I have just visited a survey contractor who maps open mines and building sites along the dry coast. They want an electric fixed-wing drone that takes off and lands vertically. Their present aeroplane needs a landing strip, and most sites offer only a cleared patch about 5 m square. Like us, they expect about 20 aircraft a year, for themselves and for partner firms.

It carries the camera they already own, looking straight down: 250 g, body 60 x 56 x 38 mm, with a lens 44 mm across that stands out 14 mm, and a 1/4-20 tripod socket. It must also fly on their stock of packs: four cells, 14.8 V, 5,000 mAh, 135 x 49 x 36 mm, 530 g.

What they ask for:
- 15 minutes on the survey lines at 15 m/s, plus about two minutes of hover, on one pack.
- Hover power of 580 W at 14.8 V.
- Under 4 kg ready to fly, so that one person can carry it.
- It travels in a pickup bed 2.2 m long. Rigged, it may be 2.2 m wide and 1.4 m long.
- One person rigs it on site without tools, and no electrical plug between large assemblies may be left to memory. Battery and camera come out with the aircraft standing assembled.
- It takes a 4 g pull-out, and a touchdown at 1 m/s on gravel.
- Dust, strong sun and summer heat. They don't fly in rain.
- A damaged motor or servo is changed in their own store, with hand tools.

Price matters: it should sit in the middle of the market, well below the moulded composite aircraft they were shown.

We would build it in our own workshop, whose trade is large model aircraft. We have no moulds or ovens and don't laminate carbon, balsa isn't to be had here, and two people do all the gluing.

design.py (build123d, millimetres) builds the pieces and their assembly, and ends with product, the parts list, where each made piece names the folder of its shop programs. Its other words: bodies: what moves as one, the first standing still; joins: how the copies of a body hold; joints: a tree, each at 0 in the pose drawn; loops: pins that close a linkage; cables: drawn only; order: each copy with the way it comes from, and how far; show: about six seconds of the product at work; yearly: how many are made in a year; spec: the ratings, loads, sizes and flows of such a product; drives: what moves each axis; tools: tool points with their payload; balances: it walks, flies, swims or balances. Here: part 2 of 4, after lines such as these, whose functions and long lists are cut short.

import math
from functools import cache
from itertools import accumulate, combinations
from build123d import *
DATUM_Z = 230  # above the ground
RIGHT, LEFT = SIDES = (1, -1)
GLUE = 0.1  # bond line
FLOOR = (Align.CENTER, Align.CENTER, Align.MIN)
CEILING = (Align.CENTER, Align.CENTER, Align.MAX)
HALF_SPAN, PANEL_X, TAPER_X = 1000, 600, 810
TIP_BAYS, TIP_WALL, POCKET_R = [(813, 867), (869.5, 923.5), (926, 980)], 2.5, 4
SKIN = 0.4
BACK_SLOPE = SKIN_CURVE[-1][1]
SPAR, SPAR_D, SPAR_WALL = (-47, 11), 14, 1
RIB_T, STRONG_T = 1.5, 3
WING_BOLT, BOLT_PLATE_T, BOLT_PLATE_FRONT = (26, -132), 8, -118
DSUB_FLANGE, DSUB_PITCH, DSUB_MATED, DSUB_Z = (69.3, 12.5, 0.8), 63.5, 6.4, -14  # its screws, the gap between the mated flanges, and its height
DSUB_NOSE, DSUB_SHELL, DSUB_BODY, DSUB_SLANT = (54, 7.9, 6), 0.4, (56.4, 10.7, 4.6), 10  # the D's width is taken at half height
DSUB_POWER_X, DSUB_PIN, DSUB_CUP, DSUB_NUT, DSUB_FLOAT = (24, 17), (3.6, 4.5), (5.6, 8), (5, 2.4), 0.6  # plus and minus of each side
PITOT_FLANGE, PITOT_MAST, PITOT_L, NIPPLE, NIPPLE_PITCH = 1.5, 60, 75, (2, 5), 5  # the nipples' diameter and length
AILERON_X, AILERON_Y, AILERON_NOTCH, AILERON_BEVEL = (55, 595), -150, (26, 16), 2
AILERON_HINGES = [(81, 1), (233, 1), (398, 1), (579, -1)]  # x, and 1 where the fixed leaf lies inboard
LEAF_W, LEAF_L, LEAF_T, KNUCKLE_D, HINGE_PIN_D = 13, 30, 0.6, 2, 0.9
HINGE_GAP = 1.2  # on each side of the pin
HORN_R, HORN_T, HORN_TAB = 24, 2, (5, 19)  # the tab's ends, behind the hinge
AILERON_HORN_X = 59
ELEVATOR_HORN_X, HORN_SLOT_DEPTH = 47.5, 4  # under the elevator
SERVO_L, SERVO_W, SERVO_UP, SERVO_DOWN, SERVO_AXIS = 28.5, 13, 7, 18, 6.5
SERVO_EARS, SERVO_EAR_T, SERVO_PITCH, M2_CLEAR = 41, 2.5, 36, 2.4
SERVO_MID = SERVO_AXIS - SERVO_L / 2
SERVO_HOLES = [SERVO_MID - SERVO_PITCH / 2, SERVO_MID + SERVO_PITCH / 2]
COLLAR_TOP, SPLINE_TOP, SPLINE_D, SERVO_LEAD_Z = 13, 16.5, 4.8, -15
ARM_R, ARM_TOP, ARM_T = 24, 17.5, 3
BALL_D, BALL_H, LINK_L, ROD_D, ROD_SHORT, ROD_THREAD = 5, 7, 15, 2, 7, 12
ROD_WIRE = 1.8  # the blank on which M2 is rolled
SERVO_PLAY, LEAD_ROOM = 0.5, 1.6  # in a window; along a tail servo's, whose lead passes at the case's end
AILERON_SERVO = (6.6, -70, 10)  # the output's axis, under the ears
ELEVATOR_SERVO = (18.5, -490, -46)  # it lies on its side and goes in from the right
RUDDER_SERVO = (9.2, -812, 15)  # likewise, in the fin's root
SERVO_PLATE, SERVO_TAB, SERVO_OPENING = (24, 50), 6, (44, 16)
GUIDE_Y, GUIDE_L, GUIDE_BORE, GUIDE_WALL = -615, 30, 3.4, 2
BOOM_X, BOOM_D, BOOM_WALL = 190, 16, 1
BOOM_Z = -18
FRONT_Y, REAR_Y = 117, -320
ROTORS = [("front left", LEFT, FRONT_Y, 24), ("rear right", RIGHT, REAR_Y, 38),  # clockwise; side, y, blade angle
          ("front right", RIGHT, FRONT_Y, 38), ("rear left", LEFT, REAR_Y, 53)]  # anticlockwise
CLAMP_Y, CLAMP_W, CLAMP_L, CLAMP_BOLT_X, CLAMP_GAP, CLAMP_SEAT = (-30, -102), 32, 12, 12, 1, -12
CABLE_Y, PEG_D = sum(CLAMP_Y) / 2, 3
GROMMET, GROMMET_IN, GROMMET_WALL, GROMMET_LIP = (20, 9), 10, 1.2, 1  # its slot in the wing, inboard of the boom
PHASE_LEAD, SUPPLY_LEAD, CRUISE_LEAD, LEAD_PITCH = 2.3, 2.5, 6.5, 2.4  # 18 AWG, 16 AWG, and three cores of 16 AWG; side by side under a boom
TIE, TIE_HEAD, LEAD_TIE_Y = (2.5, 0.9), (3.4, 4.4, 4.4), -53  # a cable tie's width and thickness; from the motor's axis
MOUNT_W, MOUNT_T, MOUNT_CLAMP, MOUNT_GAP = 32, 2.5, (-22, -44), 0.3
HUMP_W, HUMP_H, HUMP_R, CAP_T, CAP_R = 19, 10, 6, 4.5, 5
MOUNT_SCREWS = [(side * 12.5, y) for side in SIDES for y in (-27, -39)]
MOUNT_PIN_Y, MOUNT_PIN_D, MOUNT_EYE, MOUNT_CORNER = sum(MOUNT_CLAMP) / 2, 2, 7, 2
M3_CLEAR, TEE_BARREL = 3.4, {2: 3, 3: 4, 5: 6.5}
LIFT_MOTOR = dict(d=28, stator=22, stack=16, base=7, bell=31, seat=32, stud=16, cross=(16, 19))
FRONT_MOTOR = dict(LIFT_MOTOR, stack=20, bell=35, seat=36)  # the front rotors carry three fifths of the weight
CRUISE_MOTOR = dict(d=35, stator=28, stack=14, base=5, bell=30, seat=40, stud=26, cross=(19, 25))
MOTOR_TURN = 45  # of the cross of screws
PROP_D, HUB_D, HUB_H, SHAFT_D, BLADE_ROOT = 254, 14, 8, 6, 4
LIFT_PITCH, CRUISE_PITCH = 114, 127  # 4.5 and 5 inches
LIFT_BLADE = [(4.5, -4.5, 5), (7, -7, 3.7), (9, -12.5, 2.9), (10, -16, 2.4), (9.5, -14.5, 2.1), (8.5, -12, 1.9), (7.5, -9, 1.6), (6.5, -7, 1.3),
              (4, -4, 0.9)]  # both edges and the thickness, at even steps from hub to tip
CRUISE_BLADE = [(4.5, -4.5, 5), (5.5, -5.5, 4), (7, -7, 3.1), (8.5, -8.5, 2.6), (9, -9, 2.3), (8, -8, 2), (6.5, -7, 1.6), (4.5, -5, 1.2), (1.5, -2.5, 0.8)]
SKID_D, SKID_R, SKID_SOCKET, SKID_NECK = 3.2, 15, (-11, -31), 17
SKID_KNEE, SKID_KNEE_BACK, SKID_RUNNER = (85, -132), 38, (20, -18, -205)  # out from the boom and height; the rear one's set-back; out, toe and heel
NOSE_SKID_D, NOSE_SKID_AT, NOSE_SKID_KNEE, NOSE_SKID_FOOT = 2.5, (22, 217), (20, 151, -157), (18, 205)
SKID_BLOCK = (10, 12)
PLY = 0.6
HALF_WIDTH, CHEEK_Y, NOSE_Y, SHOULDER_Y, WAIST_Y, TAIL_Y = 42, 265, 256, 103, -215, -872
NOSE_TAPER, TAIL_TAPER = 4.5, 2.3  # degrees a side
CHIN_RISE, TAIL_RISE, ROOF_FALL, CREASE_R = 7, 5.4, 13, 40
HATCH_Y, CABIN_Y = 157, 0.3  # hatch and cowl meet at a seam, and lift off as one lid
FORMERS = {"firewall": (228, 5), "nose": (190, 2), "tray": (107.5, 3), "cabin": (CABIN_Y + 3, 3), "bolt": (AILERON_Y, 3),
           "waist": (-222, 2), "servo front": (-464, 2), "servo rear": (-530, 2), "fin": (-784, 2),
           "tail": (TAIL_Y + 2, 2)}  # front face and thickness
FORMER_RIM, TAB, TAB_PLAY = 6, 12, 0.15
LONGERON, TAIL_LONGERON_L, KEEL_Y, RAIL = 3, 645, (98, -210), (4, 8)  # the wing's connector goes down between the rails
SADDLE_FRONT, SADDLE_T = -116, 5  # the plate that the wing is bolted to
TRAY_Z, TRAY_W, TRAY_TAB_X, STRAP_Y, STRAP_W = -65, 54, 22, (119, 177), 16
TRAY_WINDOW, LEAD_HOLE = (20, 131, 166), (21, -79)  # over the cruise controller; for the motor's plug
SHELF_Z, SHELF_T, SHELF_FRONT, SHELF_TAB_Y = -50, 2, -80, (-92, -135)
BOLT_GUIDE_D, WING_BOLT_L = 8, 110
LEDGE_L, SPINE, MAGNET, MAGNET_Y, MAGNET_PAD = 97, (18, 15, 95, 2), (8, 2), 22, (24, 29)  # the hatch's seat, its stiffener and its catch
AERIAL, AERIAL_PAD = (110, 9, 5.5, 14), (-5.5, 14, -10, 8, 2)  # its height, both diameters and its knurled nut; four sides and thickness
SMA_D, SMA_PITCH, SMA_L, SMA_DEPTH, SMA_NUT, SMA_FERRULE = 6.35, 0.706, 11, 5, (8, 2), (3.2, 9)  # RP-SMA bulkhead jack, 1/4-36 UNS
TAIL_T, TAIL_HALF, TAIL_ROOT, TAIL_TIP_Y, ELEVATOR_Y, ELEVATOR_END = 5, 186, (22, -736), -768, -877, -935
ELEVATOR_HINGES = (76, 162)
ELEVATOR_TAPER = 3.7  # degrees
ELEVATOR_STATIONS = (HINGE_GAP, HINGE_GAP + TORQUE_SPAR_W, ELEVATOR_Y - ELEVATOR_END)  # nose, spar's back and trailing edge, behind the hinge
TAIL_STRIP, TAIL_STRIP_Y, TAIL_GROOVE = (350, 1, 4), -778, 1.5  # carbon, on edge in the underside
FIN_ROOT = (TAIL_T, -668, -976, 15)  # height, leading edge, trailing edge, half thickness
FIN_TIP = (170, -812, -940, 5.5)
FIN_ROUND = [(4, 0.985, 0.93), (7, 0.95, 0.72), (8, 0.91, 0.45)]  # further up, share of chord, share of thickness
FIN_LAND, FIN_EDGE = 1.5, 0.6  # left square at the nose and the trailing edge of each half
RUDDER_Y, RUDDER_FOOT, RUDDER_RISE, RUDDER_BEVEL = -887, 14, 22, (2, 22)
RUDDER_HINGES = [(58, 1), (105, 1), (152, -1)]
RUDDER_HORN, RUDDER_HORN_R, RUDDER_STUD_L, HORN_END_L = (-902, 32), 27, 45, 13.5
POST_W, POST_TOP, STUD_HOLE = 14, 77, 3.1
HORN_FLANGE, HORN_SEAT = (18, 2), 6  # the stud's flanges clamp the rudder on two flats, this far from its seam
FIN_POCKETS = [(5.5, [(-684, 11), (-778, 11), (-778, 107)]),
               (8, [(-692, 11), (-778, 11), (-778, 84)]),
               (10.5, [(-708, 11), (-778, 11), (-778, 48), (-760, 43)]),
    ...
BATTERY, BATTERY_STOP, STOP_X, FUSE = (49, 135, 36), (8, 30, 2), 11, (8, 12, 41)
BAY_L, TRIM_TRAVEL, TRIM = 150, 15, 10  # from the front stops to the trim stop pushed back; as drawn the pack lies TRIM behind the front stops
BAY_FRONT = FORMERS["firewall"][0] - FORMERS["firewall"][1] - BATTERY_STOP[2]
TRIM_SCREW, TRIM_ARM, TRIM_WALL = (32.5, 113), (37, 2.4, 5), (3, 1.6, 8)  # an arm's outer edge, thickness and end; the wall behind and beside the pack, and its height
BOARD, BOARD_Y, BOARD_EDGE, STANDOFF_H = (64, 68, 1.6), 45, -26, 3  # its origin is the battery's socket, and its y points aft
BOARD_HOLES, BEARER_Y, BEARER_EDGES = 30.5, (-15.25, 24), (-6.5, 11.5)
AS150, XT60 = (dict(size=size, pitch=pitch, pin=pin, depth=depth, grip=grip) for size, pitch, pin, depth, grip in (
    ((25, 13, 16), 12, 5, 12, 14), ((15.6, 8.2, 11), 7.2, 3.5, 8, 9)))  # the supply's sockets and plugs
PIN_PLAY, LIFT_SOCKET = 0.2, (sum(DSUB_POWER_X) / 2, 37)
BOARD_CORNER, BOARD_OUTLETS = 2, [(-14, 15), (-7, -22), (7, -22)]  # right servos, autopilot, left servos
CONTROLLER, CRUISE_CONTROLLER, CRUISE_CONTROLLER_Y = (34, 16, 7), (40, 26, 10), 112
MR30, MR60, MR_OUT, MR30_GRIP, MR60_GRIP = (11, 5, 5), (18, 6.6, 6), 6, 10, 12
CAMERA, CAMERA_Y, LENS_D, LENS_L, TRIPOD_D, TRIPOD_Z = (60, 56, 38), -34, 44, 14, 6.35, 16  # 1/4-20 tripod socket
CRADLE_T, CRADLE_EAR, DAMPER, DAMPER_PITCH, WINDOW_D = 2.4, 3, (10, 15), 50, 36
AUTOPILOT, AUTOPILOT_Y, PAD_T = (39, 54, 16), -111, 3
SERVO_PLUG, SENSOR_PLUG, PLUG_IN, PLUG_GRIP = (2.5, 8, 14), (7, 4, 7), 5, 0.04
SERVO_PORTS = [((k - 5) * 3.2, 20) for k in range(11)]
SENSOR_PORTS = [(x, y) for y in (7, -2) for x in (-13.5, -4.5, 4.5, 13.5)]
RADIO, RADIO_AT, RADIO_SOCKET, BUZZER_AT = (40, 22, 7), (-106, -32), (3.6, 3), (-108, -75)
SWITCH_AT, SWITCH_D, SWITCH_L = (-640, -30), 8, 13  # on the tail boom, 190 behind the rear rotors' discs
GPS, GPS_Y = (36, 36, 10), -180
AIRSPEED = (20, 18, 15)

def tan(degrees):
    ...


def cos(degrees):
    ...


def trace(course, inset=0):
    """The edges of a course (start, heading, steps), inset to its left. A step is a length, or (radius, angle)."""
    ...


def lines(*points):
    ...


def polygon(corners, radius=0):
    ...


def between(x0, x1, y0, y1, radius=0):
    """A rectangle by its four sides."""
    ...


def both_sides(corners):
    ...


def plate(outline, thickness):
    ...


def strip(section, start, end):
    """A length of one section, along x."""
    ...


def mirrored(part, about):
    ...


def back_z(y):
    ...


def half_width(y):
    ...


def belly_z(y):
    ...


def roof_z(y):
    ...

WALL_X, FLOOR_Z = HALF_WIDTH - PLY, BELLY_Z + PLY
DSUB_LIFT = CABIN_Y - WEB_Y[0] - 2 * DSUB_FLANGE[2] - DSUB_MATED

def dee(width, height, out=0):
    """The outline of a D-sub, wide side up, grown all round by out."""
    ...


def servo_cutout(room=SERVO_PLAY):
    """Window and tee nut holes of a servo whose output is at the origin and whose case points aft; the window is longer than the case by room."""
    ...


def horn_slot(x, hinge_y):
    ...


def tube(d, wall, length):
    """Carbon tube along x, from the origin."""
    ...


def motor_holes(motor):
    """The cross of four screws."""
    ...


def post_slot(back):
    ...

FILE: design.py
def make_battery_tray():
    """It reaches from side to side; with the pack out, the cruise motor's plug is worked through its window."""
    (front, t), (back, back_t), (nose, nose_t) = (FORMERS[name] for name in ("firewall", "tray", "nose"))
    with BuildSketch() as outline:
        add(polygon(both_sides([(half_width(y) - PLY / cos(NOSE_TAPER), y) for y in (back, front - t)])))
        for side in SIDES:
            for start, end in ((front - t, front), (back, back - back_t)):
                add(between(side * TRAY_TAB_X - TAB / 2, side * TRAY_TAB_X + TAB / 2, start, end))
            add(between(side * TRAY_W / 2, side * HALF_WIDTH, nose + GLUE, nose - nose_t - GLUE), mode=Mode.SUBTRACT)
            for y in STRAP_Y:
                add(between(side * BATTERY[0] / 2, side * (BATTERY[0] / 2 + STRONG_T), y - STRAP_W / 2 - 0.5, y + STRAP_W / 2 + 0.5), mode=Mode.SUBTRACT)
            with Locations((side * TRIM_SCREW[0], TRIM_SCREW[1])):
                Circle((TEE_BARREL[3] + GLUE) / 2, mode=Mode.SUBTRACT)
        add(between(-TRAY_WINDOW[0], *TRAY_WINDOW, 8), mode=Mode.SUBTRACT)
    return plate(outline.sketch, STRONG_T)


def make_battery_stop():
    """Two of them keep the pack off the tee nuts of the cruise motor's plate."""
    width, height, thickness = BATTERY_STOP
    return plate(between(-width / 2, width / 2, 0, height, 2), thickness)


def make_trim_stop():
    """The pack's tail bears on y = 0. The slotted arms lie on the tray, and two screws clamp them where the aircraft balances."""
    (outer, thickness, end), (back, beside, height) = TRIM_ARM, TRIM_WALL
    far, inner = TRIM_SCREW[1] - BAY_FRONT + BAY_L, TRAY_W / 2
    with BuildPart() as stop:
        with BuildSketch():
            add(between(-outer, outer, -back, far + end, 3))
            with Locations([(side * TRIM_SCREW[0], far - TRIM_TRAVEL / 2) for side in SIDES]):
                SlotCenterToCenter(TRIM_TRAVEL, M3_CLEAR, rotation=90, mode=Mode.SUBTRACT)
        extrude(amount=thickness)
        with BuildSketch():
            add(between(-inner - beside, inner + beside, -back, far + end))
        extrude(amount=height)
        with BuildSketch():
            add(between(-inner, inner, 0, 2 * far, 1.5))
        extrude(amount=height, mode=Mode.SUBTRACT)
    return stop.part


def make_board_bearer():
    """It lies on both keels and is tabbed into both sides, which take the push and pull of the plugs; the belly takes none."""
    with BuildSketch() as outline:
        add(between(-WALL_X, WALL_X, *BEARER_EDGES))
        Rectangle(2 * HALF_WIDTH, TAB)
        with GridLocations(BOARD_HOLES, 1, 2, 1):
            Circle((TEE_BARREL[3] + GLUE) / 2, mode=Mode.SUBTRACT)
    return plate(outline.sketch, STRONG_T)


def make_avionics_shelf():
    with BuildSketch() as outline:
        add(between(-WALL_X, WALL_X, SHELF_FRONT, AILERON_Y))
        with Locations([(0, y) for y in SHELF_TAB_Y]):
            Rectangle(2 * HALF_WIDTH, TAB)
        for side in SIDES:
            add(between(side * TRAY_TAB_X - TAB / 2, side * TRAY_TAB_X + TAB / 2, AILERON_Y, AILERON_Y - FORMERS["bolt"][1]))
            with Locations((side * WING_BOLT[0], WING_BOLT[1])):
                Circle((BOLT_GUIDE_D + GLUE) / 2, mode=Mode.SUBTRACT)
            with Locations((side * 29, AUTOPILOT_Y + 6)):
                SlotOverall(30, 12, rotation=90, mode=Mode.SUBTRACT)
    return plate(outline.sketch, SHELF_T)


def make_wing_saddle():
    with BuildSketch() as outline:
        add(between(-WALL_X, WALL_X, SADDLE_FRONT - WING_BOLT[1], AILERON_Y - WING_BOLT[1]))
        Rectangle(2 * HALF_WIDTH, TAB)
        with Locations([(side * WING_BOLT[0], 0) for side in SIDES]):
            Circle(BOLT_GUIDE_D / 2 - SPAR_WALL, mode=Mode.SUBTRACT)
        SlotOverall(28, 16, mode=Mode.SUBTRACT)
    return plate(outline.sketch, SADDLE_T)


def make_elevator_servo_tray():
    y = ELEVATOR_SERVO[1]
    (front, t), (back, _) = FORMERS["servo front"], FORMERS["servo rear"]
    with BuildSketch() as outline:
        add(between(-SERVO_PLATE[0] / 2, SERVO_PLATE[0] / 2, front - t - y, back - y))
        add(between(-SERVO_TAB / 2, SERVO_TAB / 2, front - y, back - t - y))
        add(servo_cutout(LEAD_ROOM), mode=Mode.SUBTRACT)
    return plate(outline.sketch, STRONG_T)


def make_rudder_servo_plate():
    """It stands on the deck, with its edge at +x."""
    width, length = SERVO_PLATE
    with BuildSketch() as outline:
        add(between(-width / 2, RUDDER_SERVO[2], SERVO_MID - length / 2, SERVO_MID + length / 2, 3))
        add(servo_cutout(LEAD_ROOM), mode=Mode.SUBTRACT)
    return plate(outline.sketch, STRONG_T)


def batten(size, length):
    return strip(between(-size / 2, size / 2, -size / 2, size / 2), 0, length)


def make_tail_longeron():
    return batten(LONGERON, TAIL_LONGERON_L)


def make_keel_longeron():
    return batten(LONGERON, KEEL_Y[0] - KEEL_Y[1])


def make_wing_rail():
    width, depth = RAIL
    return strip(between(-width / 2, width / 2, -depth / 2, depth / 2), 0, CABIN_Y - SADDLE_FRONT)


def make_hatch_ledge():
    return batten(LONGERON, LEDGE_L)


def make_bolt_guide():
    """It leads a wing bolt from the belly to the saddle, and carries the thrust of its head."""
    return ring(BOLT_GUIDE_D - 2 * SPAR_WALL, BOLT_GUIDE_D, -SADDLE_T - FLOOR_Z)


# ---------------------------------------------------------------- tail

def tailplane_outline():
    spar_y = ELEVATOR_Y + HINGE_GAP + TAIL_T
    with BuildSketch() as outline:  # its tongue carries the fin's nose
        add(polygon(both_sides([(TAIL_HALF, spar_y), (TAIL_HALF, TAIL_TIP_Y), TAIL_ROOT, (13, TAIL_ROOT[1]), (9, FIN_ROOT[1] - 22), (2, FIN_ROOT[1] - 2)])))
        add(post_slot(RUDDER_SERVO[1]), mode=Mode.SUBTRACT)
        with Locations((0, RUDDER_SERVO[1] + SERVO_MID)):
            RectangleRounded(2 * (RUDDER_SERVO[0] + GLUE), SERVO_PLATE[1] + 4, 1.5, mode=Mode.SUBTRACT)
    return outline.sketch


def make_tailplane():
    with BuildPart() as tailplane:
        add(plate(tailplane_outline(), TAIL_T))
        with BuildSketch():
            with Locations((0, TAIL_STRIP_Y)):
                SlotCenterToCenter(TAIL_STRIP[0], TAIL_GROOVE)
        extrude(amount=TAIL_STRIP[2], mode=Mode.SUBTRACT)
    return tailplane.part


def make_tail_strip():
    with BuildPart() as carbon:
        Box(*TAIL_STRIP, align=FLOOR)
    return carbon.part


def make_tail_spar():
    return batten(TAIL_T, 2 * TAIL_HALF)


def elevator_section(front, back):
    """Between two stations behind the hinge. Its top is flat, and its underside rises to the trailing edge."""
    under = lambda aft: (-aft, (aft - HINGE_GAP) * tan(ELEVATOR_TAPER))
    return polygon([under(front), (-front, TAIL_T), (-back, TAIL_T), under(back)])


def elevator_strip(front, back):
    with BuildPart() as piece:
        add(strip(elevator_section(front, back), -TAIL_HALF, TAIL_HALF))
        with BuildSketch():
            add(horn_slot(ELEVATOR_HORN_X, 0))
        extrude(amount=HORN_SLOT_DEPTH, mode=Mode.SUBTRACT)
    return piece.part


def make_elevator_spar():
    return elevator_strip(*ELEVATOR_STATIONS[:2])


def make_elevator():
    return elevator_strip(*ELEVATOR_STATIONS[1:])


def fin_section(height, front, back, half):
    """Half of a NACA four-digit section, on the seam between the halves."""
    shares = [0.004, 0.015, 0.04, 0.08, 0.14, 0.22, 0.3, 0.42, 0.55, 0.7, 0.85, 1]
    naca = lambda s: 10 * (0.2969 * s ** 0.5 - 0.126 * s - 0.3516 * s ** 2 + 0.2843 * s ** 3 - 0.1036 * s ** 4)
    land = min(FIN_LAND, half / 3)
    edge = lambda s: land + (FIN_EDGE - land) * s
    curve = [Vector(front + (back - front) * s, height, edge(s) + (half - edge(0.3)) * naca(s)) for s in (0, *shares)]
    spline = Edge.make_spline(curve, parameters=[s ** 0.5 for s in (0, *shares)])
    return Face(Wire([spline, *lines(curve[-1], (back, height, 0), (front, height, 0), curve[0])]))


@cache
def fin_blank():
    """The right half of fin and rudder as one: x forward, y up, z to the right."""
    height, front, back, half = FIN_TIP
    cap = [fin_section(height + up, front - (front - back) * (1 - chord) * 0.75, back + (front - back) * (1 - chord) * 0.25, half * share) for up, chord, share in FIN_ROUND]
    with BuildPart() as blank:
        loft([fin_section(*FIN_ROOT), fin_section(*FIN_TIP)], ruled=True)
        loft([fin_section(*FIN_TIP), *cap])
    return blank.part


def leaf_recesses(way):
    """For the hinge leaves in the fin (way 1) or the rudder (way -1); open toward the hinge line."""
    return [between(RUDDER_Y - way * 3, RUDDER_Y + way * (LEAF_L + 2), z - way * hand * (LEAF_W + 2), z + way * hand * 2, 2.5) for z, hand in RUDDER_HINGES]


def fin_pockets():
    """Outline and depth of the pockets in a half's inner face; the last takes the post."""
    y, t = FORMERS["fin"]
    servo = RUDDER_SERVO[1] + SERVO_MID
    return [*((polygon(corners, POCKET_R), depth) for depth, corners in FIN_POCKETS),
            (between(servo + SERVO_PLATE[1] / 2 + 1, servo - SERVO_PLATE[1] / 2 - 1, 0, RUDDER_SERVO[2] + SERVO_PLATE[0] / 2 + 2, POCKET_R), RUDDER_SERVO[0] + GLUE),
            (between(y + GLUE, y - t - GLUE, 0, POST_TOP + 2, 1.05), (POST_W + GLUE) / 2)]


def servo_notch():
    """The rudder servo goes in here."""
    y, (length, width) = RUDDER_SERVO[1] + SERVO_MID, SERVO_OPENING
    return between(y + length / 2, y - length / 2, 0, RUDDER_SERVO[2] + width / 2, POCKET_R)


@cache
def fin_half():
    end = RUDDER_Y + HINGE_GAP
    with BuildPart() as half:
        add(fin_blank())
        with BuildSketch():
            add(polygon([(0, 0), (0, 300), (end, 300), (end, RUDDER_FOOT - 1), (TAIL_Y, TAIL_T), (TAIL_Y, 0)]))
        extrude(amount=2 * FIN_ROOT[3], both=True, mode=Mode.INTERSECT)
        for outline, depth in [*fin_pockets(), (leaf_recesses(1), LEAF_T / 2)]:
            with BuildSketch():
                add(outline)
            extrude(amount=depth, mode=Mode.SUBTRACT)
    return half.part


def make_right_fin_half():
    with BuildPart() as half:
        add(fin_half())
        with BuildSketch():
            add(servo_notch())
        extrude(amount=2 * FIN_ROOT[3], mode=Mode.SUBTRACT)
    return half.part


def make_left_fin_half():
    return mirrored(fin_half(), Plane.XZ)


@cache
def make_right_rudder_half():
    nose, reach = RUDDER_Y - HINGE_GAP, 120
    land, bevel = RUDDER_BEVEL
    with BuildPart() as half:
        add(fin_blank())
        with BuildSketch():
            add(polygon([(nose, RUDDER_FOOT), (nose, 300), (nose - reach, 300), (nose - reach, RUDDER_FOOT + reach * tan(RUDDER_RISE))]))  # clears the raised elevator
        extrude(amount=2 * FIN_ROOT[3], both=True, mode=Mode.INTERSECT)
        with BuildSketch(Plane.XZ):
            add(polygon([(nose + tan(bevel), land - 1), (nose + 1, 22), (nose - 20 * tan(bevel), land + 20)]))
        extrude(amount=-300, mode=Mode.SUBTRACT)
        with BuildSketch():
            add(leaf_recesses(-1))
        extrude(amount=LEAF_T / 2, mode=Mode.SUBTRACT)
        with Locations(RUDDER_HORN):
            Cylinder(STUD_HOLE / 2, 4 * FIN_ROOT[3], mode=Mode.SUBTRACT)
        with Locations((*RUDDER_HORN, HORN_SEAT)):
            Cylinder(HORN_FLANGE[0] / 2 + GLUE, FIN_ROOT[3], align=FLOOR, mode=Mode.SUBTRACT)
    return half.part


def make_left_rudder_half():
    return mirrored(make_right_rudder_half(), Plane.XZ)


def make_rod_guide():
    """Its foot lies on z = 0; the rod runs along x, and is threaded through the closed sleeve before it gets its ends."""
    with BuildPart() as guide:
        with BuildSketch():
            RectangleRounded(18, 14, 3)
        extrude(amount=1.2)
        Box(7, 5, GUIDE_OFFSET, align=FLOOR)
        with Locations(Pos(Z=GUIDE_OFFSET) * Rot(Z=GUIDE_TURN[0]) * Rot(Y=90 + GUIDE_TURN[1])):
            Cylinder(GUIDE_BORE / 2 + GUIDE_WALL, GUIDE_L)
            Cylinder(GUIDE_BORE / 2, GUIDE_L, mode=Mode.SUBTRACT)
    return guide.part


def pushrod(link):
    length = (link[1].position - link[0].position).length - 2 * ROD_SHORT
    with BuildPart() as rod:
        Cylinder(ROD_WIRE / 2, length, align=FLOOR)
        with Locations((0, 0, 0), (0, 0, length - ROD_THREAD)):
            Cylinder(ROD_D / 2, ROD_THREAD, align=FLOOR)  # M2, rolled up from the wire
    return rod.part


def make_aileron_rod():
    return pushrod(LINKS["right aileron"])


def make_elevator_rod():
    return pushrod(LINKS["elevator"])


def make_rudder_rod():
    return pushrod(LINKS["rudder"])


# ---------------------------------------------------------------- booms, mounts and skids

def make_boom():
    """Along x, from its rear end."""
    rear = REAR_Y - MOUNT_CLAMP[0]
    with BuildPart() as boom:
        add(tube(BOOM_D, BOOM_WALL, FRONT_Y + MOUNT_CLAMP[0] - rear))
        with BuildSketch():
            with Locations([(y - rear, 0) for y in CLAMP_Y]):
                Circle(PEG_D / 2 + 0.15)
            with Locations([(y - rear, 0) for y in (FRONT_Y + MOUNT_PIN_Y, REAR_Y - MOUNT_PIN_Y)]):
                Circle(MOUNT_PIN_D / 2 + 0.05)
        extrude(amount=BOOM_D, mode=Mode.SUBTRACT)
    return boom.part


def make_boom_grommet():
    """Its groove takes the lower skin and the boom plate, from z = 0."""
    length, width = GROMMET
    with BuildPart() as grommet:
        with BuildSketch():
            SlotOverall(length, width, rotation=90)
        extrude(amount=SKIN + STRONG_T)
        with BuildSketch(Plane.XY.offset(-GROMMET_LIP), Plane.XY.offset(SKIN + STRONG_T)):
            SlotOverall(length + 2 * GROMMET_LIP, width + 2 * GROMMET_LIP, rotation=90)
        extrude(amount=GROMMET_LIP)
        with BuildSketch():
            SlotOverall(length - 2 * GROMMET_WALL, width - 2 * GROMMET_WALL, rotation=90)
        extrude(amount=width, both=True, mode=Mode.SUBTRACT)
    return grommet.part


def cable_tie(width, depth, radius, head):
    """Round the boom, which lies along z, and round what lies under it: so wide and deep, with corners of this radius. head: the place of its lock."""
    x, y, rest = width / 2 - radius, BOOM_D / 2 + depth - radius, BOOM_D / 2 - radius
    turn = math.degrees(math.atan2(x, y) + math.acos(rest / math.hypot(x, y)))
    side = [(radius, turn), math.sqrt(x ** 2 + y ** 2 - rest ** 2), (BOOM_D / 2, 180 - turn)]
    course = (-x, -y - radius), 0, [2 * x, *side, *side[::-1]]
    with BuildPart() as tie:
        with BuildSketch():
            add(Face(Wire(trace(course, -TIE[1]))))
            add(Face(Wire(trace(course))), mode=Mode.SUBTRACT)
        extrude(amount=TIE[0] / 2, both=True)
        with Locations(head):
            Box(*TIE_HEAD, align=(Align.MIN, Align.CENTER, Align.CENTER))
    return tie.part


def make_lead_tie():
    return cable_tie(2 * LEAD_PITCH + SUPPLY_LEAD, SUPPLY_LEAD + GLUE, SUPPLY_LEAD / 2, Pos(X=BOOM_D / 2 + GLUE))


def make_controller_tie():
    return cable_tie(*CONTROLLER[1:], 2, Pos(Y=-BOOM_D / 2 - CONTROLLER[2] - GLUE) * Rot(Z=-90))


def make_boom_saddle():
    """Between wing and boom, about the boom's axis; its peg keeps the boom from turning."""
    with BuildPart() as saddle:
        with BuildSketch(Plane.XY.offset(CLAMP_GAP / 2)):
            RectangleRounded(CLAMP_W, CLAMP_L, 3)
        extrude(amount=-BOOM_Z - CLAMP_GAP / 2)
        Cylinder(BOOM_D / 2, CLAMP_L, rotation=(90, 0, 0), mode=Mode.SUBTRACT)
        with Locations((0, 0, BOOM_D / 2 - 2)):
            Cylinder(PEG_D / 2, 3, align=FLOOR)
        chamfer(saddle.edges().filter_by(GeomType.CIRCLE).filter_by(lambda edge: abs(edge.radius - PEG_D / 2) < 1e-3).sort_by(Axis.Z)[0], 0.4)
        with Locations([(side * CLAMP_BOLT_X, 0, -BOOM_Z) for side in SIDES]):
            Hole(M3_CLEAR / 2)
    return saddle.part


def make_boom_cap():
    """The clamp's lower half, with the socket of a skid's leg."""
    top, end = SKID_SOCKET
    with BuildPart() as cap:
        with BuildSketch(Plane.XZ):
            add(polygon(both_sides([(CLAMP_W / 2, -CLAMP_GAP / 2), (CLAMP_W / 2, CLAMP_SEAT), (8.5, CLAMP_SEAT), (8.5, CLAMP_SEAT - 3), (5, end)])))
            Circle(BOOM_D / 2, mode=Mode.SUBTRACT)
        extrude(amount=CLAMP_L / 2, both=True)
        with Locations([(side * CLAMP_BOLT_X, 0) for side in SIDES]):
            Hole(M3_CLEAR / 2)
        with Locations(Pos(Z=end) * Rot(X=180)):
            CounterSinkHole(SKID_D / 2 + GLUE, SKID_D / 2 + 0.7, top - end, 90)
    return cap.part


def skid_corners(side=RIGHT):
    """From the boom's upright plane. Both legs bow outward under the wing, and spring at their knees."""
    (knee, height), (out, toe, heel), (front, rear) = SKID_KNEE, SKID_RUNNER, CLAMP_Y
    top, neck, ground = BOOM_Z + SKID_SOCKET[0], BOOM_Z + SKID_SOCKET[1] - SKID_NECK, SKID_D / 2 - DATUM_Z
    return [(0, front, top), (0, front, neck), (side * knee, front, height), (side * out, toe, ground),
            (side * out, heel, ground), (side * knee, rear - SKID_KNEE_BACK, height), (0, rear, neck), (0, rear, top)]


def nose_skid_corners():
    """It bows aft, away from the propeller, which it keeps off the ground."""
    half = [(*NOSE_SKID_AT, TRAY_Z - STRONG_T), (*NOSE_SKID_AT, belly_z(NOSE_SKID_AT[1]) - SKID_NECK), NOSE_SKID_KNEE, (*NOSE_SKID_FOOT, NOSE_SKID_D / 2 - DATUM_Z)]
    return [*half, *((-x, y, z) for x, y, z in half[::-1])]


def bent_wire(corners, d):
    with BuildPart() as wire:
        with BuildLine() as path:
            FilletPolyline(*corners, radius=SKID_R)
        with BuildSketch(Plane(corners[0], z_dir=Vector(corners[1]) - Vector(corners[0]))):
            Circle(d / 2)
        sweep(path=path.wire())
    return wire.part


def make_right_skid():
    return bent_wire(skid_corners(), SKID_D)


def make_left_skid():
    return mirrored(make_right_skid(), Plane.YZ)


def make_nose_skid():
    return bent_wire(nose_skid_corners(), NOSE_SKID_D)


def make_skid_block():
    """The socket of one leg of the nose skid: it hangs from z = 0, and fills the corner between tray, firewall and belly."""
    width, length = SKID_BLOCK
    foot = lambda y: (y, belly_z(NOSE_SKID_AT[1] + y) + PLY / cos(CHIN_RISE) - TRAY_Z + STRONG_T)
    with BuildPart() as socket:
        add(strip(polygon([(-length / 2, 0), (length / 2, 0), foot(length / 2), foot(-length / 2)]), -width / 2, width / 2))
        Hole(NOSE_SKID_D / 2 + GLUE)
    return socket.part


def mount_outline():
    with BuildSketch() as outline:
        add(between(-MOUNT_W / 2, MOUNT_W / 2, 0, MOUNT_CLAMP[1]))
        fillet(outline.vertices().group_by(Axis.Y)[0], MOUNT_CORNER)
        Circle(MOUNT_W / 2)
    return outline.sketch


def hump(foot, radius):
    """The shell over the boom."""
    with BuildPart() as shell:
        with Locations((0, MOUNT_PIN_Y, foot)):
            Box(HUMP_W, MOUNT_CLAMP[0] - MOUNT_CLAMP[1], HUMP_H - foot, align=FLOOR)
        fillet(shell.edges().filter_by(Axis.Y).group_by(Axis.Z)[-1], radius)
    return shell.part


def motor_slots():
    """They take the motor's 16 x 19 cross of M3 either way round."""
    near, far = (d / 2 for d in LIFT_MOTOR["cross"])
    with BuildSketch() as slots:
        with PolarLocations((near + far) / 2, 4, MOTOR_TURN):
            SlotCenterToCenter(far - near, M3_CLEAR)
    return slots.sketch


def make_motor_mount():
    """About the motor's axis and the boom's height; the motor hangs under it."""
    with BuildPart() as mount:
        with BuildSketch(Plane.XY.offset(MOUNT_GAP)):
            add(mount_outline())
            Circle(MOUNT_EYE / 2, mode=Mode.SUBTRACT)
            add(motor_slots(), mode=Mode.SUBTRACT)
            with Locations(MOUNT_SCREWS):
                Circle(M3_CLEAR / 2, mode=Mode.SUBTRACT)
        extrude(amount=MOUNT_T)
        add(hump(MOUNT_GAP, HUMP_R))
        with Locations((0, MOUNT_CLAMP[0])):
            Cylinder(BOOM_D / 2, MOUNT_W, rotation=(90, 0, 0), align=FLOOR, mode=Mode.SUBTRACT)
            Sphere(BOOM_D / 2, rotation=(90, 0, 0), mode=Mode.SUBTRACT)  # stops the boom, and opens a window over its mouth
        with Locations((0, MOUNT_PIN_Y, HUMP_H)):
            Hole(MOUNT_PIN_D / 2)
    return mount.part


def cap_outline():
    return between(-MOUNT_W / 2, MOUNT_W / 2, *MOUNT_CLAMP, MOUNT_CORNER)


def make_mount_cap():
    with BuildPart() as cap:
        with BuildSketch(Plane.XY.offset(MOUNT_GAP)):
            add(cap_outline())
            with Locations(MOUNT_SCREWS):
                Circle(1.5, mode=Mode.SUBTRACT)  # M3
        extrude(amount=CAP_T)
        add(hump(MOUNT_GAP, CAP_R))
        Cylinder(BOOM_D / 2, 4 * MOUNT_W, rotation=(90, 0, 0), mode=Mode.SUBTRACT)
    return cap.part

# ---------------------------------------------------------------- motors, propellers, servos and links

def motor_base(motor):
    """Its mounting face lies on z = 0."""
    radius = motor["d"] / 2 - 1
    with BuildPart() as base:
        with BuildSketch():
            Circle(radius)
            with PolarLocations(radius, 4, MOTOR_TURN + 45):
                Circle(radius * 0.3, mode=Mode.SUBTRACT)
            with Locations(motor_holes(motor)):
                Circle(1.5, mode=Mode.SUBTRACT)
        extrude(amount=motor["base"])
        Cylinder(5.2, motor["bell"] - 3, align=FLOOR)  # the tube of its two 4 x 9 x 4 bearings
        Hole(2.05)
    return base.part


def motor_stator(motor):
    radius, middle = motor["stator"] / 2, (motor["base"] + motor["bell"] - 2.5) / 2
    with BuildPart() as stator:
        with Locations((0, 0, middle)):
            Cylinder(radius, motor["stack"])
            Cylinder(radius - 1, motor["stack"] + 5)  # the coils' ends
            Cylinder(5.2, motor["bell"], mode=Mode.SUBTRACT)
            with PolarLocations(radius, 12):
                Box(radius * 0.8, 0.9, motor["bell"], mode=Mode.SUBTRACT)
    return stator.part


def motor_bell(motor):
    radius, bore, top, seat = motor["d"] / 2, motor["stator"] / 2 + 0.3, motor["bell"], motor["seat"]
    tip, skirt = seat + motor["stud"], motor["base"] + 0.6
    with BuildPart() as bell:
        with BuildSketch(Plane.XZ):
            add(polygon([(0, 0.5), (2, 0.5), (2, top - 2.5), (radius - 1, top - 2.5), (radius - 1, skirt), (radius, skirt), (radius, top - 1), (radius - 1, top),
                         (min(HUB_D / 2 + (seat - top) * 0.6, radius - 2), top), (HUB_D / 2 - 1, seat), (SHAFT_D / 2, seat), (SHAFT_D / 2, tip - 0.6), (SHAFT_D / 2 - 0.6, tip), (0, tip)]))
        revolve(axis=Axis.Z)
        with Locations((0, 0, (motor["base"] + top - 2.5) / 2)):
            with PolarLocations((bore + radius - 0.6) / 2, 14):
                Box(radius - 0.6 - bore, bore * 0.33, motor["stack"])  # magnets
        with Locations((0, 0, top - 3)):
            with PolarLocations(bore - 2.4, 5):
                Cylinder(2, seat, align=FLOOR, mode=Mode.SUBTRACT)  # air windows
    return bell.part


def make_lift_motor_base():
    return motor_base(LIFT_MOTOR)


def make_lift_motor_stator():
    return motor_stator(LIFT_MOTOR)


def make_lift_motor_bell():
    return motor_bell(LIFT_MOTOR)


def make_front_motor_base():
    return motor_base(FRONT_MOTOR)


def make_front_motor_stator():
    return motor_stator(FRONT_MOTOR)


def make_front_motor_bell():
    return motor_bell(FRONT_MOTOR)


def make_cruise_motor_base():
    return motor_base(CRUISE_MOTOR)


def make_cruise_motor_stator():
    return motor_stator(CRUISE_MOTOR)


def make_cruise_motor_bell():
    return motor_bell(CRUISE_MOTOR)


def propeller(rows, pitch):
    """It turns anticlockwise about z, and pulls toward +z."""
    with BuildPart() as blade:
        for k, (leading, trailing, thickness) in enumerate(rows):
            radius = BLADE_ROOT + (PROP_D / 2 - BLADE_ROOT) * k / (len(rows) - 1)
            angle = min(math.degrees(math.atan(pitch / (2 * math.pi * radius))), 24)
            with BuildSketch(Plane.YZ.offset(radius)):
                with Locations(((leading + trailing) / 2, (leading + trailing) / 2 * tan(angle))):
                    Ellipse((leading - trailing) / 2 / cos(angle), thickness / 2, rotation=angle)
        loft()
    with BuildPart() as prop:
        Cylinder(HUB_D / 2, HUB_H)
        with PolarLocations(0, 2):
            add(blade.part)
        Hole(SHAFT_D / 2 + 0.03)
    return prop.part


@cache
def make_anticlockwise_propeller():
    return propeller(LIFT_BLADE, LIFT_PITCH)


def make_clockwise_propeller():
    return mirrored(make_anticlockwise_propeller(), Plane.XZ)


def make_cruise_propeller():
    return propeller(CRUISE_BLADE, CRUISE_PITCH)


def make_servo_case():
    """The ears' underside lies on z = 0, the output is on the z axis, and the case points to -y."""
    with BuildPart() as case:
        with BuildSketch(Plane.XY.offset(-SERVO_DOWN)):
            with Locations((0, SERVO_MID)):
                RectangleRounded(SERVO_W, SERVO_L, 0.8)
        extrude(amount=SERVO_DOWN + SERVO_UP)
        with BuildSketch():
            with Locations((0, SERVO_MID)):
                RectangleRounded(SERVO_W, SERVO_EARS, 1.5)
            with Locations([(0, y) for y in SERVO_HOLES]):
                Circle(M2_CLEAR / 2, mode=Mode.SUBTRACT)
        extrude(amount=SERVO_EAR_T)
        with BuildSketch(Plane.XY.offset(SERVO_UP)):
            Circle(5.7)
            with Locations((0, -6)):
                Circle(3)
        extrude(amount=COLLAR_TOP - SERVO_UP)
        with Locations((0, 0, COLLAR_TOP)):
            Hole(SPLINE_D / 2 + 0.05, 5)
    return case.part


def make_servo_output():
    with BuildPart() as output:
        with Locations((0, 0, SPLINE_TOP)):
            Cylinder(SPLINE_D / 2, SPLINE_TOP - COLLAR_TOP + 4.9, align=CEILING)
            with PolarLocations(SPLINE_D / 2, 21):
                Box(0.5, 0.3, 2.6, align=CEILING, mode=Mode.SUBTRACT)
            Hole(1, 4.5)
    return output.part


def make_servo_arm():
    """In the servo's coordinates, along +x."""
    with BuildPart() as arm:
        with BuildSketch(Plane.XY.offset(ARM_TOP)):
            Circle(4)
            with Locations((ARM_R, 0)):
                Circle(2.8)
            add(polygon([(0, 3.6), (0, -3.6), (ARM_R, -2.4), (ARM_R, 2.4)]))
        extrude(amount=-ARM_T)
        with Locations((0, 0, ARM_TOP)):
            Cylinder(4, ARM_TOP - COLLAR_TOP - 0.5, align=CEILING)
            Hole(1.1)
            with Locations((ARM_R, 0), (ARM_R - 6, 0)):
                Hole(1)  # M2
        with Locations((0, 0, SPLINE_TOP)):
            Cylinder(SPLINE_D / 2, 5, align=CEILING, mode=Mode.SUBTRACT)
    return arm.part


def make_link_ball():
    with BuildPart() as ball:
        Sphere(BALL_D / 2)
        Cylinder(1.5, BALL_H)
        Hole(1.03)
    return ball.part


def make_link_socket():
    """The ball's centre is the origin, and the rod comes from +x."""
    with BuildPart() as socket:
        with BuildSketch():
            add(polygon([(0, 0), (0, 1.1), (3.5, 1.1), (6, 2), (LINK_L, 2), (LINK_L, 1), (ROD_SHORT - 1, 1), (ROD_SHORT - 1, 0)]))
        revolve(axis=Axis.X)
        Cylinder(3.6, 2.2)
        Sphere(BALL_D / 2 + 0.03, mode=Mode.SUBTRACT)
    return socket.part


def make_horn_end():
    """A nylon eye for the rudder's threaded horn, whose stud comes from -x."""
    with BuildPart() as end:
        Cylinder(5, HORN_T)
        with Locations(Pos(X=-HORN_END_L) * Rot(Y=90)):
            Cylinder(2.6, HORN_END_L - 3.5, align=FLOOR)
            Cylinder(1.5, HORN_END_L - 4, align=FLOOR, mode=Mode.SUBTRACT)
        Hole(1.05)
    return end.part


def make_hinge_pin_leaf():
    """The pin lies along x."""
    with BuildPart() as leaf:
        with BuildSketch():
            add(between(-LEAF_W - 0.05, -0.05, 0, LEAF_L, 0.9))
        extrude(amount=LEAF_T / 2, both=True)
        with BuildSketch():
            add(polygon([(-LEAF_W - 0.05, 0), (-LEAF_W - 0.05, KNUCKLE_D / 2), (-0.05, KNUCKLE_D / 2), (-0.05, HINGE_PIN_D / 2), (LEAF_W + 0.15, HINGE_PIN_D / 2),
                         (LEAF_W + 0.15, 0.8), (LEAF_W + 0.6, 0.8), (LEAF_W + 0.6, 0)]))
        revolve(axis=Axis.X)
    return leaf.part


def make_hinge_eye_leaf():
    with BuildPart() as leaf:
        with BuildSketch():
            add(between(0.05, LEAF_W + 0.05, 0, -LEAF_L, 0.9))
        extrude(amount=LEAF_T / 2, both=True)
        with Locations((LEAF_W / 2 + 0.05, 0)):
            Cylinder(KNUCKLE_D / 2, LEAF_W, rotation=(0, 90, 0))
            Cylinder(HINGE_PIN_D / 2 + 0.04, LEAF_W, rotation=(0, 90, 0), mode=Mode.SUBTRACT)
    return leaf.part


# ---------------------------------------------------------------- equipment

def block(size, radius=1):
    """A case that stands on z = 0."""
    with BuildPart() as case:
        Box(*size, align=FLOOR)
        fillet(case.edges().filter_by(Axis.Z), radius)
    return case.part


def keyed(width, height):
    """The outline of a plug that goes in one way only."""
    x, y, key = width / 2, height / 2, height / 3
    return polygon([(-x, -y), (x - key, -y), (x, key - y), (x, y - key), (x - key, y), (-x, y)])


def keyed_plug(width, height, depth, grip):
    """Its shoulder lies on z = 0."""
    with BuildPart() as plug:
        with BuildSketch():
            add(keyed(width + PLUG_GRIP, height + PLUG_GRIP))
        extrude(amount=0.3 - depth)
        chamfer(plug.edges().group_by(Axis.Z)[0], 0.4)
        with BuildSketch():
            add(keyed(width + 1.6, height + 1.6))
        extrude(amount=grip)
    return plug.part


def make_battery():
    with BuildPart() as pack:
        Box(*BATTERY, align=FLOOR)
        fillet(pack.edges().filter_by(Axis.Y), 2)
    return pack.part


def make_battery_fuse():
    with BuildPart() as fuse:
        Box(*FUSE, align=FLOOR)
        fillet(fuse.edges().filter_by(Axis.Z), 2)
    return fuse.part


def make_battery_strap():
    with BuildPart() as strap:
        with BuildSketch(Plane.XZ):
            add(between(-BATTERY[0] / 2 - 1, BATTERY[0] / 2 + 1, -STRONG_T - 1, BATTERY[2] + 1, 1.2))
            add(between(-BATTERY[0] / 2, BATTERY[0] / 2, -STRONG_T, BATTERY[2]), mode=Mode.SUBTRACT)
        extrude(amount=STRAP_W / 2, both=True)
    return strap.part


def board_socket(kind):
    """It stands on the board, which is z = 0, with two pins through it."""
    width, thickness, height = kind["size"]
    with BuildPart() as socket:
        with BuildSketch():
            add(keyed(width, thickness))
        extrude(amount=height)
        with BuildSketch(Plane.XY.offset(height)):
            add(keyed(width - 1.6, thickness - 1.6))
        extrude(amount=-kind["depth"], mode=Mode.SUBTRACT)
        with GridLocations(kind["pitch"], 1, 2, 1):
            Cylinder(kind["pin"] / 2, 3, align=CEILING)
    return socket.part


def supply_plug(kind):
    return keyed_plug(kind["size"][0] - 1.6, kind["size"][1] - 1.6, kind["depth"], kind["grip"])


def board_screws():
    return [(side * BOARD_HOLES / 2, y) for y in BEARER_Y for side in SIDES]


def board_sockets():
    """Kind and place on the power board: the battery's, the right and left boom's, each with plus outboard, and the cruise controller's."""
    return [(AS150, Pos()), *((XT60, Pos(-side * LIFT_SOCKET[0], LIFT_SOCKET[1]) * Rot(Z=90 + 90 * side)) for side in SIDES), (XT60, Pos(Y=BEARER_Y[1]))]


def poles(kind, place):
    """Plus and minus."""
    return [(place * Pos(X=side * kind["pitch"] / 2)).position for side in SIDES]


def make_power_board():
    with BuildSketch() as outline:
        add(between(-BOARD[0] / 2, BOARD[0] / 2, BOARD_EDGE, BOARD_EDGE + BOARD[1], BOARD_CORNER))
        with Locations(board_screws()):
            Circle(1.6, mode=Mode.SUBTRACT)
        for kind, place in board_sockets():
            with Locations(poles(kind, place)):
                Circle((kind["pin"] + PIN_PLAY) / 2, mode=Mode.SUBTRACT)
    return plate(outline.sketch, BOARD[2])


def controller(size, socket):
    """Its back lies on z = 0; the supply comes in at x = 0, and the motor's socket faces +x."""
    length, width, height = size
    with BuildPart() as unit:
        with BuildSketch(Plane.YZ):
            add(between(-width / 2, width / 2, 0, height, 2))
        extrude(amount=length)
        with BuildSketch(Plane.YZ.offset(length)):
            with Locations((0, height / 2)):
                add(keyed(socket[0] + 1.6, socket[1] + 1.6))
                add(keyed(*socket[:2]), mode=Mode.SUBTRACT)
        extrude(amount=MR_OUT)
    return unit.part


def make_speed_controller():
    return controller(CONTROLLER, MR30)


def make_cruise_controller():
    return controller(CRUISE_CONTROLLER, MR60)


def make_motor_plug():
    return keyed_plug(*MR30, MR30_GRIP)


def make_cruise_motor_plug():
    return keyed_plug(*MR60, MR60_GRIP)


def dsub_half(lift):
    """Flange, clinch nuts, body and solder cups. It bears on z = 0 and mates toward +z; its 17 signal contacts aren't drawn"""
    length, width, thickness = DSUB_FLANGE
    with BuildPart() as half:
        with BuildSketch(Plane.XY.offset(lift)):
            RectangleRounded(length, width, 1)
        extrude(amount=thickness)
        with BuildSketch(Plane.XY.offset(lift)):
            add(dee(*DSUB_BODY[:2]))
        extrude(amount=-DSUB_BODY[2])
        with Locations([(side * x, 0, lift - DSUB_BODY[2]) for side in SIDES for x in DSUB_POWER_X]):
            Cylinder(DSUB_CUP[0] / 2, DSUB_CUP[1], align=CEILING)
        with GridLocations(DSUB_PITCH, 1, 2, 1):
            Cylinder(DSUB_NUT[0] / 2, lift + thickness + DSUB_NUT[1], align=FLOOR)
            Hole(1.5)  # M3
    return half.part


def make_wing_plug():
    width, height, depth = DSUB_NOSE
    with BuildPart() as plug:
        add(dsub_half(0))
        with BuildSketch(Plane.XY.offset(DSUB_FLANGE[2])):
            add(dee(width, height, DSUB_SHELL))
            add(dee(width, height, -PLUG_GRIP / 2), mode=Mode.SUBTRACT)
        extrude(amount=depth)
        with Locations([(side * x, 0, DSUB_FLANGE[2]) for side in SIDES for x in DSUB_POWER_X]):
            Cylinder(DSUB_PIN[0] / 2, DSUB_PIN[1], align=FLOOR)
    return plug.part


def make_wing_socket():
    """The live half; it stands on its float bushes."""
    width, height, depth = DSUB_NOSE
    with BuildPart() as socket:
        add(dsub_half(DSUB_LIFT))
        with BuildSketch(Plane.XY.offset(DSUB_LIFT + DSUB_FLANGE[2])):
            add(dee(width, height))
        extrude(amount=depth)
        chamfer(socket.edges().group_by(Axis.Z)[-1], 0.6)
        with Locations([(side * x, 0, DSUB_LIFT + DSUB_FLANGE[2] + depth) for side in SIDES for x in DSUB_POWER_X]):
            Hole(DSUB_PIN[0] / 2, DSUB_PIN[1])
    return socket.part


def make_autopilot():
    with BuildPart() as autopilot:
        add(block(AUTOPILOT, 3))
        with BuildSketch(Plane.XY.offset(AUTOPILOT[2])):
            with Locations(SERVO_PORTS):
                add(keyed(SERVO_PLUG[1], SERVO_PLUG[0]).rotate(Axis.Z, 90))
            with Locations(SENSOR_PORTS):
                add(keyed(*SENSOR_PLUG[:2]))
        extrude(amount=-PLUG_IN, mode=Mode.SUBTRACT)
    return autopilot.part


def make_servo_plug():
    return plate(keyed(SERVO_PLUG[1] + PLUG_GRIP, SERVO_PLUG[0] + PLUG_GRIP).rotate(Axis.Z, 90), SERVO_PLUG[2])


def make_sensor_plug():
    return plate(keyed(SENSOR_PLUG[0] + PLUG_GRIP, SENSOR_PLUG[1] + PLUG_GRIP), SENSOR_PLUG[2])


def make_autopilot_pad():
    return plate(between(-AUTOPILOT[0] / 2 + 2, AUTOPILOT[0] / 2 - 2, -AUTOPILOT[1] / 2 + 2, AUTOPILOT[1] / 2 - 2, 3), PAD_T)


def make_receiver():
    return block(RADIO)


def make_telemetry_radio():
    with BuildPart() as radio:
        add(block(RADIO))
        with Locations((-RADIO[0] / 2, 0, RADIO[2] / 2)):
            Cylinder(RADIO_SOCKET[0] / 2, RADIO_SOCKET[1], rotation=(0, -90, 0), align=FLOOR)  # MMCX, for the aerial's lead
    return radio.part


def make_aerial_jack():
    """Its hexagon bears on z = 0 from below."""
    with BuildPart() as jack:
        with BuildSketch():
            RegularPolygon(SMA_NUT[0] / 2, 6, major_radius=False, rotation=30)
        extrude(amount=-SMA_NUT[1])
        Cylinder(SMA_FERRULE[0] / 2, SMA_NUT[1] + SMA_FERRULE[1], align=CEILING)
        Cylinder(SMA_D / 2, SMA_L, align=FLOOR)
        chamfer(jack.edges().group_by(Axis.Z)[-1], 0.4)
    return jack.part


def make_aerial():
    """It seats on its jack's end, which is z = 0. A dipole needs no ground plane."""
    height, foot, tip, collar = AERIAL
    with BuildPart() as aerial:
        with BuildSketch(Plane.XZ):
            add(polygon([(0, 0), (SMA_D / 2, 0), (SMA_D / 2, -SMA_DEPTH), (foot / 2, -SMA_DEPTH), (foot / 2, collar - SMA_DEPTH), (foot / 2 - 1, collar),
                         (tip / 2, height - SMA_DEPTH), (0, height - SMA_DEPTH)]))
        revolve(axis=Axis.Z)
        fillet(aerial.edges().group_by(Axis.Z)[-1], 2)
    return aerial.part


def make_satellite_receiver():
    with BuildPart() as receiver:
        add(block((25, 25, 4), 2))  # patch aerial, toward the deck
        with Locations((0, 0, 4)):
            add(block((*GPS[:2], GPS[2] - 4), 3))
    return receiver.part


def make_airspeed_sensor():
    with BuildPart() as sensor:
        add(block(AIRSPEED))
        with Locations([(-AIRSPEED[0] / 2, side * NIPPLE_PITCH / 2, AIRSPEED[2] - 2) for side in SIDES]):
            Cylinder(NIPPLE[0] / 2, NIPPLE[1], rotation=(0, -90, 0), align=FLOOR)
    return sensor.part


def make_pitot_tube():
    """Its mast holds it a third of the chord under the wing; what position error is left is calibrated out in flight."""
    with BuildPart() as pitot:
        with BuildSketch():
            SlotOverall(26, 14, rotation=90)
        extrude(amount=-PITOT_FLANGE)
        with BuildSketch():
            Ellipse(2.5, 6)
        extrude(amount=-PITOT_MAST - 3)
        with Locations((0, 0, -PITOT_MAST)):
            Cylinder(2, PITOT_L, rotation=(-90, 0, 0), align=FLOOR)
            with Locations((0, 20, 0)):
                Cylinder(0.6, PITOT_L, rotation=(-90, 0, 0), align=FLOOR, mode=Mode.SUBTRACT)
        with GridLocations(1, NIPPLE_PITCH, 1, 2):
            Cylinder(NIPPLE[0] / 2, NIPPLE[1], align=FLOOR)  # total and static pressure; the hoses go right over them
    return pitot.part


def make_buzzer():
    with BuildPart() as buzzer:
        Cylinder(7, 7, align=FLOOR)
        with Locations((0, 0, 7)):
            Hole(1, 2)
    return buzzer.part


def make_safety_switch():
    """The panel's outer face is z = 0."""
    with BuildPart() as switch:
        Cylinder(SWITCH_D / 2 + 1.5, 1.2, align=FLOOR)
        Cylinder(2.8, 3, align=FLOOR)
        Cylinder(SWITCH_D / 2, 8, align=CEILING)
        Cylinder(3.2, SWITCH_L, align=CEILING)
    return switch.part


def make_camera():
    """It stands on z = 0 and looks down."""
    with BuildPart() as camera:
        add(block(CAMERA, 4))
        with BuildSketch(Plane.XZ):
            add(polygon([(0, 0), (LENS_D / 2, 0), (LENS_D / 2, 2 - LENS_L), (LENS_D / 2 - 2, -LENS_L), (11, -LENS_L), (9, 2 - LENS_L), (0, 1 - LENS_L)]))
        revolve(axis=Axis.Z)
        with Locations(Pos(0, -CAMERA[1] / 2, TRIPOD_Z) * Rot(X=90)):
            Hole(TRIPOD_D / 2, 6.5)
    return camera.part


def make_camera_cradle():
    size = DAMPER_PITCH + DAMPER[0] + 2
    with BuildPart() as cradle:
        with BuildSketch():
            RectangleRounded(size, size, 6)
            Circle(LENS_D / 2 + 0.4, mode=Mode.SUBTRACT)
        extrude(amount=CRADLE_T)
        with BuildSketch(Plane.XZ.offset(CAMERA[1] / 2)):
            add(polygon(both_sides([(18, 0), (8, CRADLE_T + TRIPOD_Z + 8)])))
            with Locations((0, CRADLE_T + TRIPOD_Z)):
                Circle(TRIPOD_D / 2 + 0.25, mode=Mode.SUBTRACT)
        extrude(amount=CRADLE_EAR)
    return cradle.part


def make_camera_damper():
    d, height = DAMPER
    with BuildPart() as damper:
        with BuildSketch(Plane.XZ):
            add(polygon([(0, 0), (d / 2, 0), (d / 2, 2), (d / 2 - 1.5, height / 2), (d / 2, height - 2), (d / 2, height), (0, height)]))
        revolve(axis=Axis.Z)
    return damper.part


def make_camera_window():
    with BuildSketch() as outline:
        Circle(WINDOW_D / 2 + 5)
    return plate(outline.sketch, 1)


# ---------------------------------------------------------------- fasteners

def screw(d, length, head_d, head_h, key, dome=0):
    """The head bears on z = 0. key: across the flats of its socket, or 0 for a cross recess."""
    with BuildPart() as piece:
        Cylinder(head_d / 2, head_h, align=FLOOR)
        fillet(piece.edges().group_by(Axis.Z)[-1], dome or d / 10)
        Cylinder(d / 2, length, align=CEILING)
        chamfer(piece.edges().group_by(Axis.Z)[0], d / 8)
        with BuildSketch(Plane.XY.offset(head_h)):
            if key:
                RegularPolygon(key / 2, 6, major_radius=False)
            else:
                Rectangle(head_d / 2, d / 5)
                Rectangle(d / 5, head_d / 2)
        extrude(amount=-head_h * 0.55, mode=Mode.SUBTRACT)
    return piece.part


def cap_screw(d, length):
    return screw(d, length, *{2: (3.8, 2, 1.5), 3: (5.5, 3, 2.5)}[d])


def pan_screw(length):
    return screw(2, length, 4, 1.6, 0, 0.8)


def button_screw(length):
    return screw(3, length, 5.7, 1.65, 2, 1.3)


def nut(d, flats, height, collar=0, flange=0):
    with BuildPart() as piece:
        with BuildSketch():
            RegularPolygon(flats / 2, 6, major_radius=False)
        extrude(amount=height)
        if collar:
            Cylinder(flats / 2 - 0.3, height + collar, align=FLOOR)
        if flange:
            Cylinder(flange / 2, 1, align=FLOOR)
        Hole(d / 2)
    return piece.part


def tee_nut(d, barrel, height, flange, thickness):
    """The flange's underside seats on z = 0."""
    with BuildPart() as piece:
        Cylinder(flange / 2, thickness, align=FLOOR)
        with Locations((0, 0, thickness)):
            Cylinder(barrel / 2, height, align=CEILING)
        chamfer(piece.edges().group_by(Axis.Z)[0], 0.2)
        Hole(d / 2)
    return piece.part


def ring(bore, d, height):
    with BuildSketch() as outline:
        Circle(d / 2)
        if bore:
            Circle(bore / 2, mode=Mode.SUBTRACT)
    return plate(outline.sketch, height)


def thumb_screw(d, length, head_d, head_h):
    with BuildPart() as thumb:
        Cylinder(head_d / 2, head_h, align=FLOOR)
        with PolarLocations(head_d / 2 + 0.3, 12):
            Cylinder(0.9, head_h, align=FLOOR, mode=Mode.SUBTRACT)
        Cylinder(d / 2, length, align=CEILING)
        chamfer(thumb.edges().group_by(Axis.Z)[0], d / 8)
    return thumb.part


def make_camera_screw():
    """1/4-20; it stands 5 out of the cradle, as a tripod's screw does."""
    return thumb_screw(TRIPOD_D, 8, 14, 7)


def make_mount_pin():
    """ISO 8752, as it sits in its hole; it is 2.35 across when free."""
    with BuildPart() as pin:
        add(ring(1.2, MOUNT_PIN_D, 4))
        with Locations((MOUNT_PIN_D / 2, 0)):
            Box(MOUNT_PIN_D, 0.2, 4, align=FLOOR, mode=Mode.SUBTRACT)
    return pin.part


def make_horn_stud():
    with BuildPart() as stud:
        Cylinder(1.5, RUDDER_STUD_L, align=CEILING)
    return stud.part


# ---------------------------------------------------------------- places, from the datum

DATUM = Pos(Z=DATUM_Z)
UPSIDE_DOWN = Rot(Y=180)


def facing(origin, z_dir, x_dir=None):
    return Plane(origin, x_dir=x_dir, z_dir=z_dir).location


def rib_at(x, thickness):
    return Pos(X=x - thickness / 2) * Plane.YZ.location


def former_at(y):
    return Pos(Y=y) * Plane.XZ.location


def on_wall(side, y, z, x_dir=(0, 1, 0)):
    """Standing on the inside of a fuselage side."""
    return facing((side * WALL_X, y, z), (-side, 0, 0), x_dir)


def tail_longeron_at(side, low):
    inset = PLY + LONGERON / 2
    start, end = (Vector(side * (half_width(y) - inset / cos(TAIL_TAPER)), y, belly_z(y) + inset / cos(TAIL_RISE) if low else -inset) for y in (WAIST_Y - 4, TAIL_Y))
    return facing(start, (0, tan(TAIL_RISE) * low, 1), end - start)


def ledge_at(side, y):
    """Along the inside of a side's top edge, forward from y."""
    inset = PLY + LONGERON / 2
    taper, fall = (angle * (y > SHOULDER_Y) for angle in (NOSE_TAPER, ROOF_FALL))
    start = Vector(side * (half_width(y) - inset / cos(taper)), y, roof_z(y) - inset / cos(fall))
    return facing(start, (0, tan(fall), 1), (-side * tan(taper), 1, -tan(fall)))


def socket_at(ball, other):
    """In line with the rod, and as square to its ball's screw as that allows."""
    along, pin = (other.position - ball.position).normalized(), ball.z_axis.direction
    return facing(ball.position, pin - along * pin.dot(along), along)


def outer_start(side):
    return Pos(X=PANEL_X if side == RIGHT else -TAPER_X)


AILERON_AXIS = Vector(0, AILERON_Y, back_z(AILERON_Y) + LEAF_T / 2 / cos(BACK_SLOPE))
ELEVATOR_AXIS = Vector(0, ELEVATOR_Y, TAIL_T + LEAF_T / 2)
HINGES = [*(Pos(AILERON_AXIS) * Rot(X=BACK_SLOPE) * Pos(X=side * x) * Rot(Y=0 if side == hand else 180) for side in SIDES for x, hand in AILERON_HINGES),
          *(Pos(ELEVATOR_AXIS) * Pos(X=side * x) * Rot(Y=180 if side == RIGHT else 0) for side in SIDES for x in ELEVATOR_HINGES),
          *(facing((0, RUDDER_Y, z), (-hand, 0, 0), (0, 0, hand)) for z, hand in RUDDER_HINGES)]
SURFACES = {"right aileron": range(1, 5), "left aileron": range(5, 9), "elevator": range(9, 13), "rudder": range(13, 16)}  # their hinges

SERVOS = [*(Pos(side * AILERON_SERVO[0], *AILERON_SERVO[1:]) for side in SIDES), *(Pos(at) * Rot(Y=90) for at in (ELEVATOR_SERVO, RUDDER_SERVO))]
ARMS = [servo * Rot(Z=turn) for servo, turn in zip(SERVOS, (0, 180, 180, 180))]
SERVO_SCREWS = [servo * Pos(Y=y) * (UPSIDE_DOWN if k < 2 else Pos(Z=SERVO_EAR_T)) for k, servo in enumerate(SERVOS) for y in SERVO_HOLES]
HORN_ENDS = [Pos(side * RUDDER_HORN_R, *RUDDER_HORN) * Rot(Z=0 if side == RIGHT else 180) for side in SIDES]
HORN_REACH = (HORN_T + BALL_H) / 2  # from the middle of a horn to that of its ball
HORN_BALLS = [*(facing(AILERON_AXIS + (side * (AILERON_HORN_X - HORN_REACH), 0, HORN_R), (-side, 0, 0)) for side in SIDES),
              facing(ELEVATOR_AXIS + (ELEVATOR_HORN_X - HORN_REACH, 0, -HORN_R), (-1, 0, 0)), HORN_ENDS[0] * Pos(Z=HORN_REACH)]
LINKS = {name: (arm * Pos(ARM_R, 0, ARM_TOP + BALL_H / 2), ball) for name, arm, ball in zip(SURFACES, ARMS, HORN_BALLS)}
SOCKETS = [socket_at(ball, other) for link in LINKS.values() for ball, other in (link, link[::-1])]
RODS = [socket * Pos(X=ROD_SHORT) * Rot(Y=90) for socket in SOCKETS[::2]]
GUIDE_EYE = SOCKETS[4] * Pos(X=ELEVATOR_SERVO[1] - GUIDE_Y)
GUIDE_OFFSET = round(GUIDE_EYE.position.X - half_width(GUIDE_Y), 1)
GUIDE = facing((half_width(GUIDE_Y), GUIDE_Y, GUIDE_EYE.position.Z), (1, -tan(TAIL_TAPER), 0), (tan(TAIL_TAPER), 1, 0))
GUIDE_WAY = (GUIDE.inverse() * GUIDE_EYE).x_axis.direction  # the sleeve lies in line with the rod
GUIDE_TURN = [round(math.degrees(math.atan(slope / GUIDE_WAY.X)), 1) for slope in (GUIDE_WAY.Y, -GUIDE_WAY.Z)]

CLAMPS = [Pos(side * BOOM_X, y, BOOM_Z) for side in SIDES for y in CLAMP_Y]
CLAMP_BOLTS = [clamp * Pos(X=side * CLAMP_BOLT_X) for clamp in CLAMPS for side in SIDES]
MOUNTS = [Pos(side * BOOM_X, y, BOOM_Z) * Rot(Z=0 if y == FRONT_Y else 180) for _, side, y, _ in ROTORS]
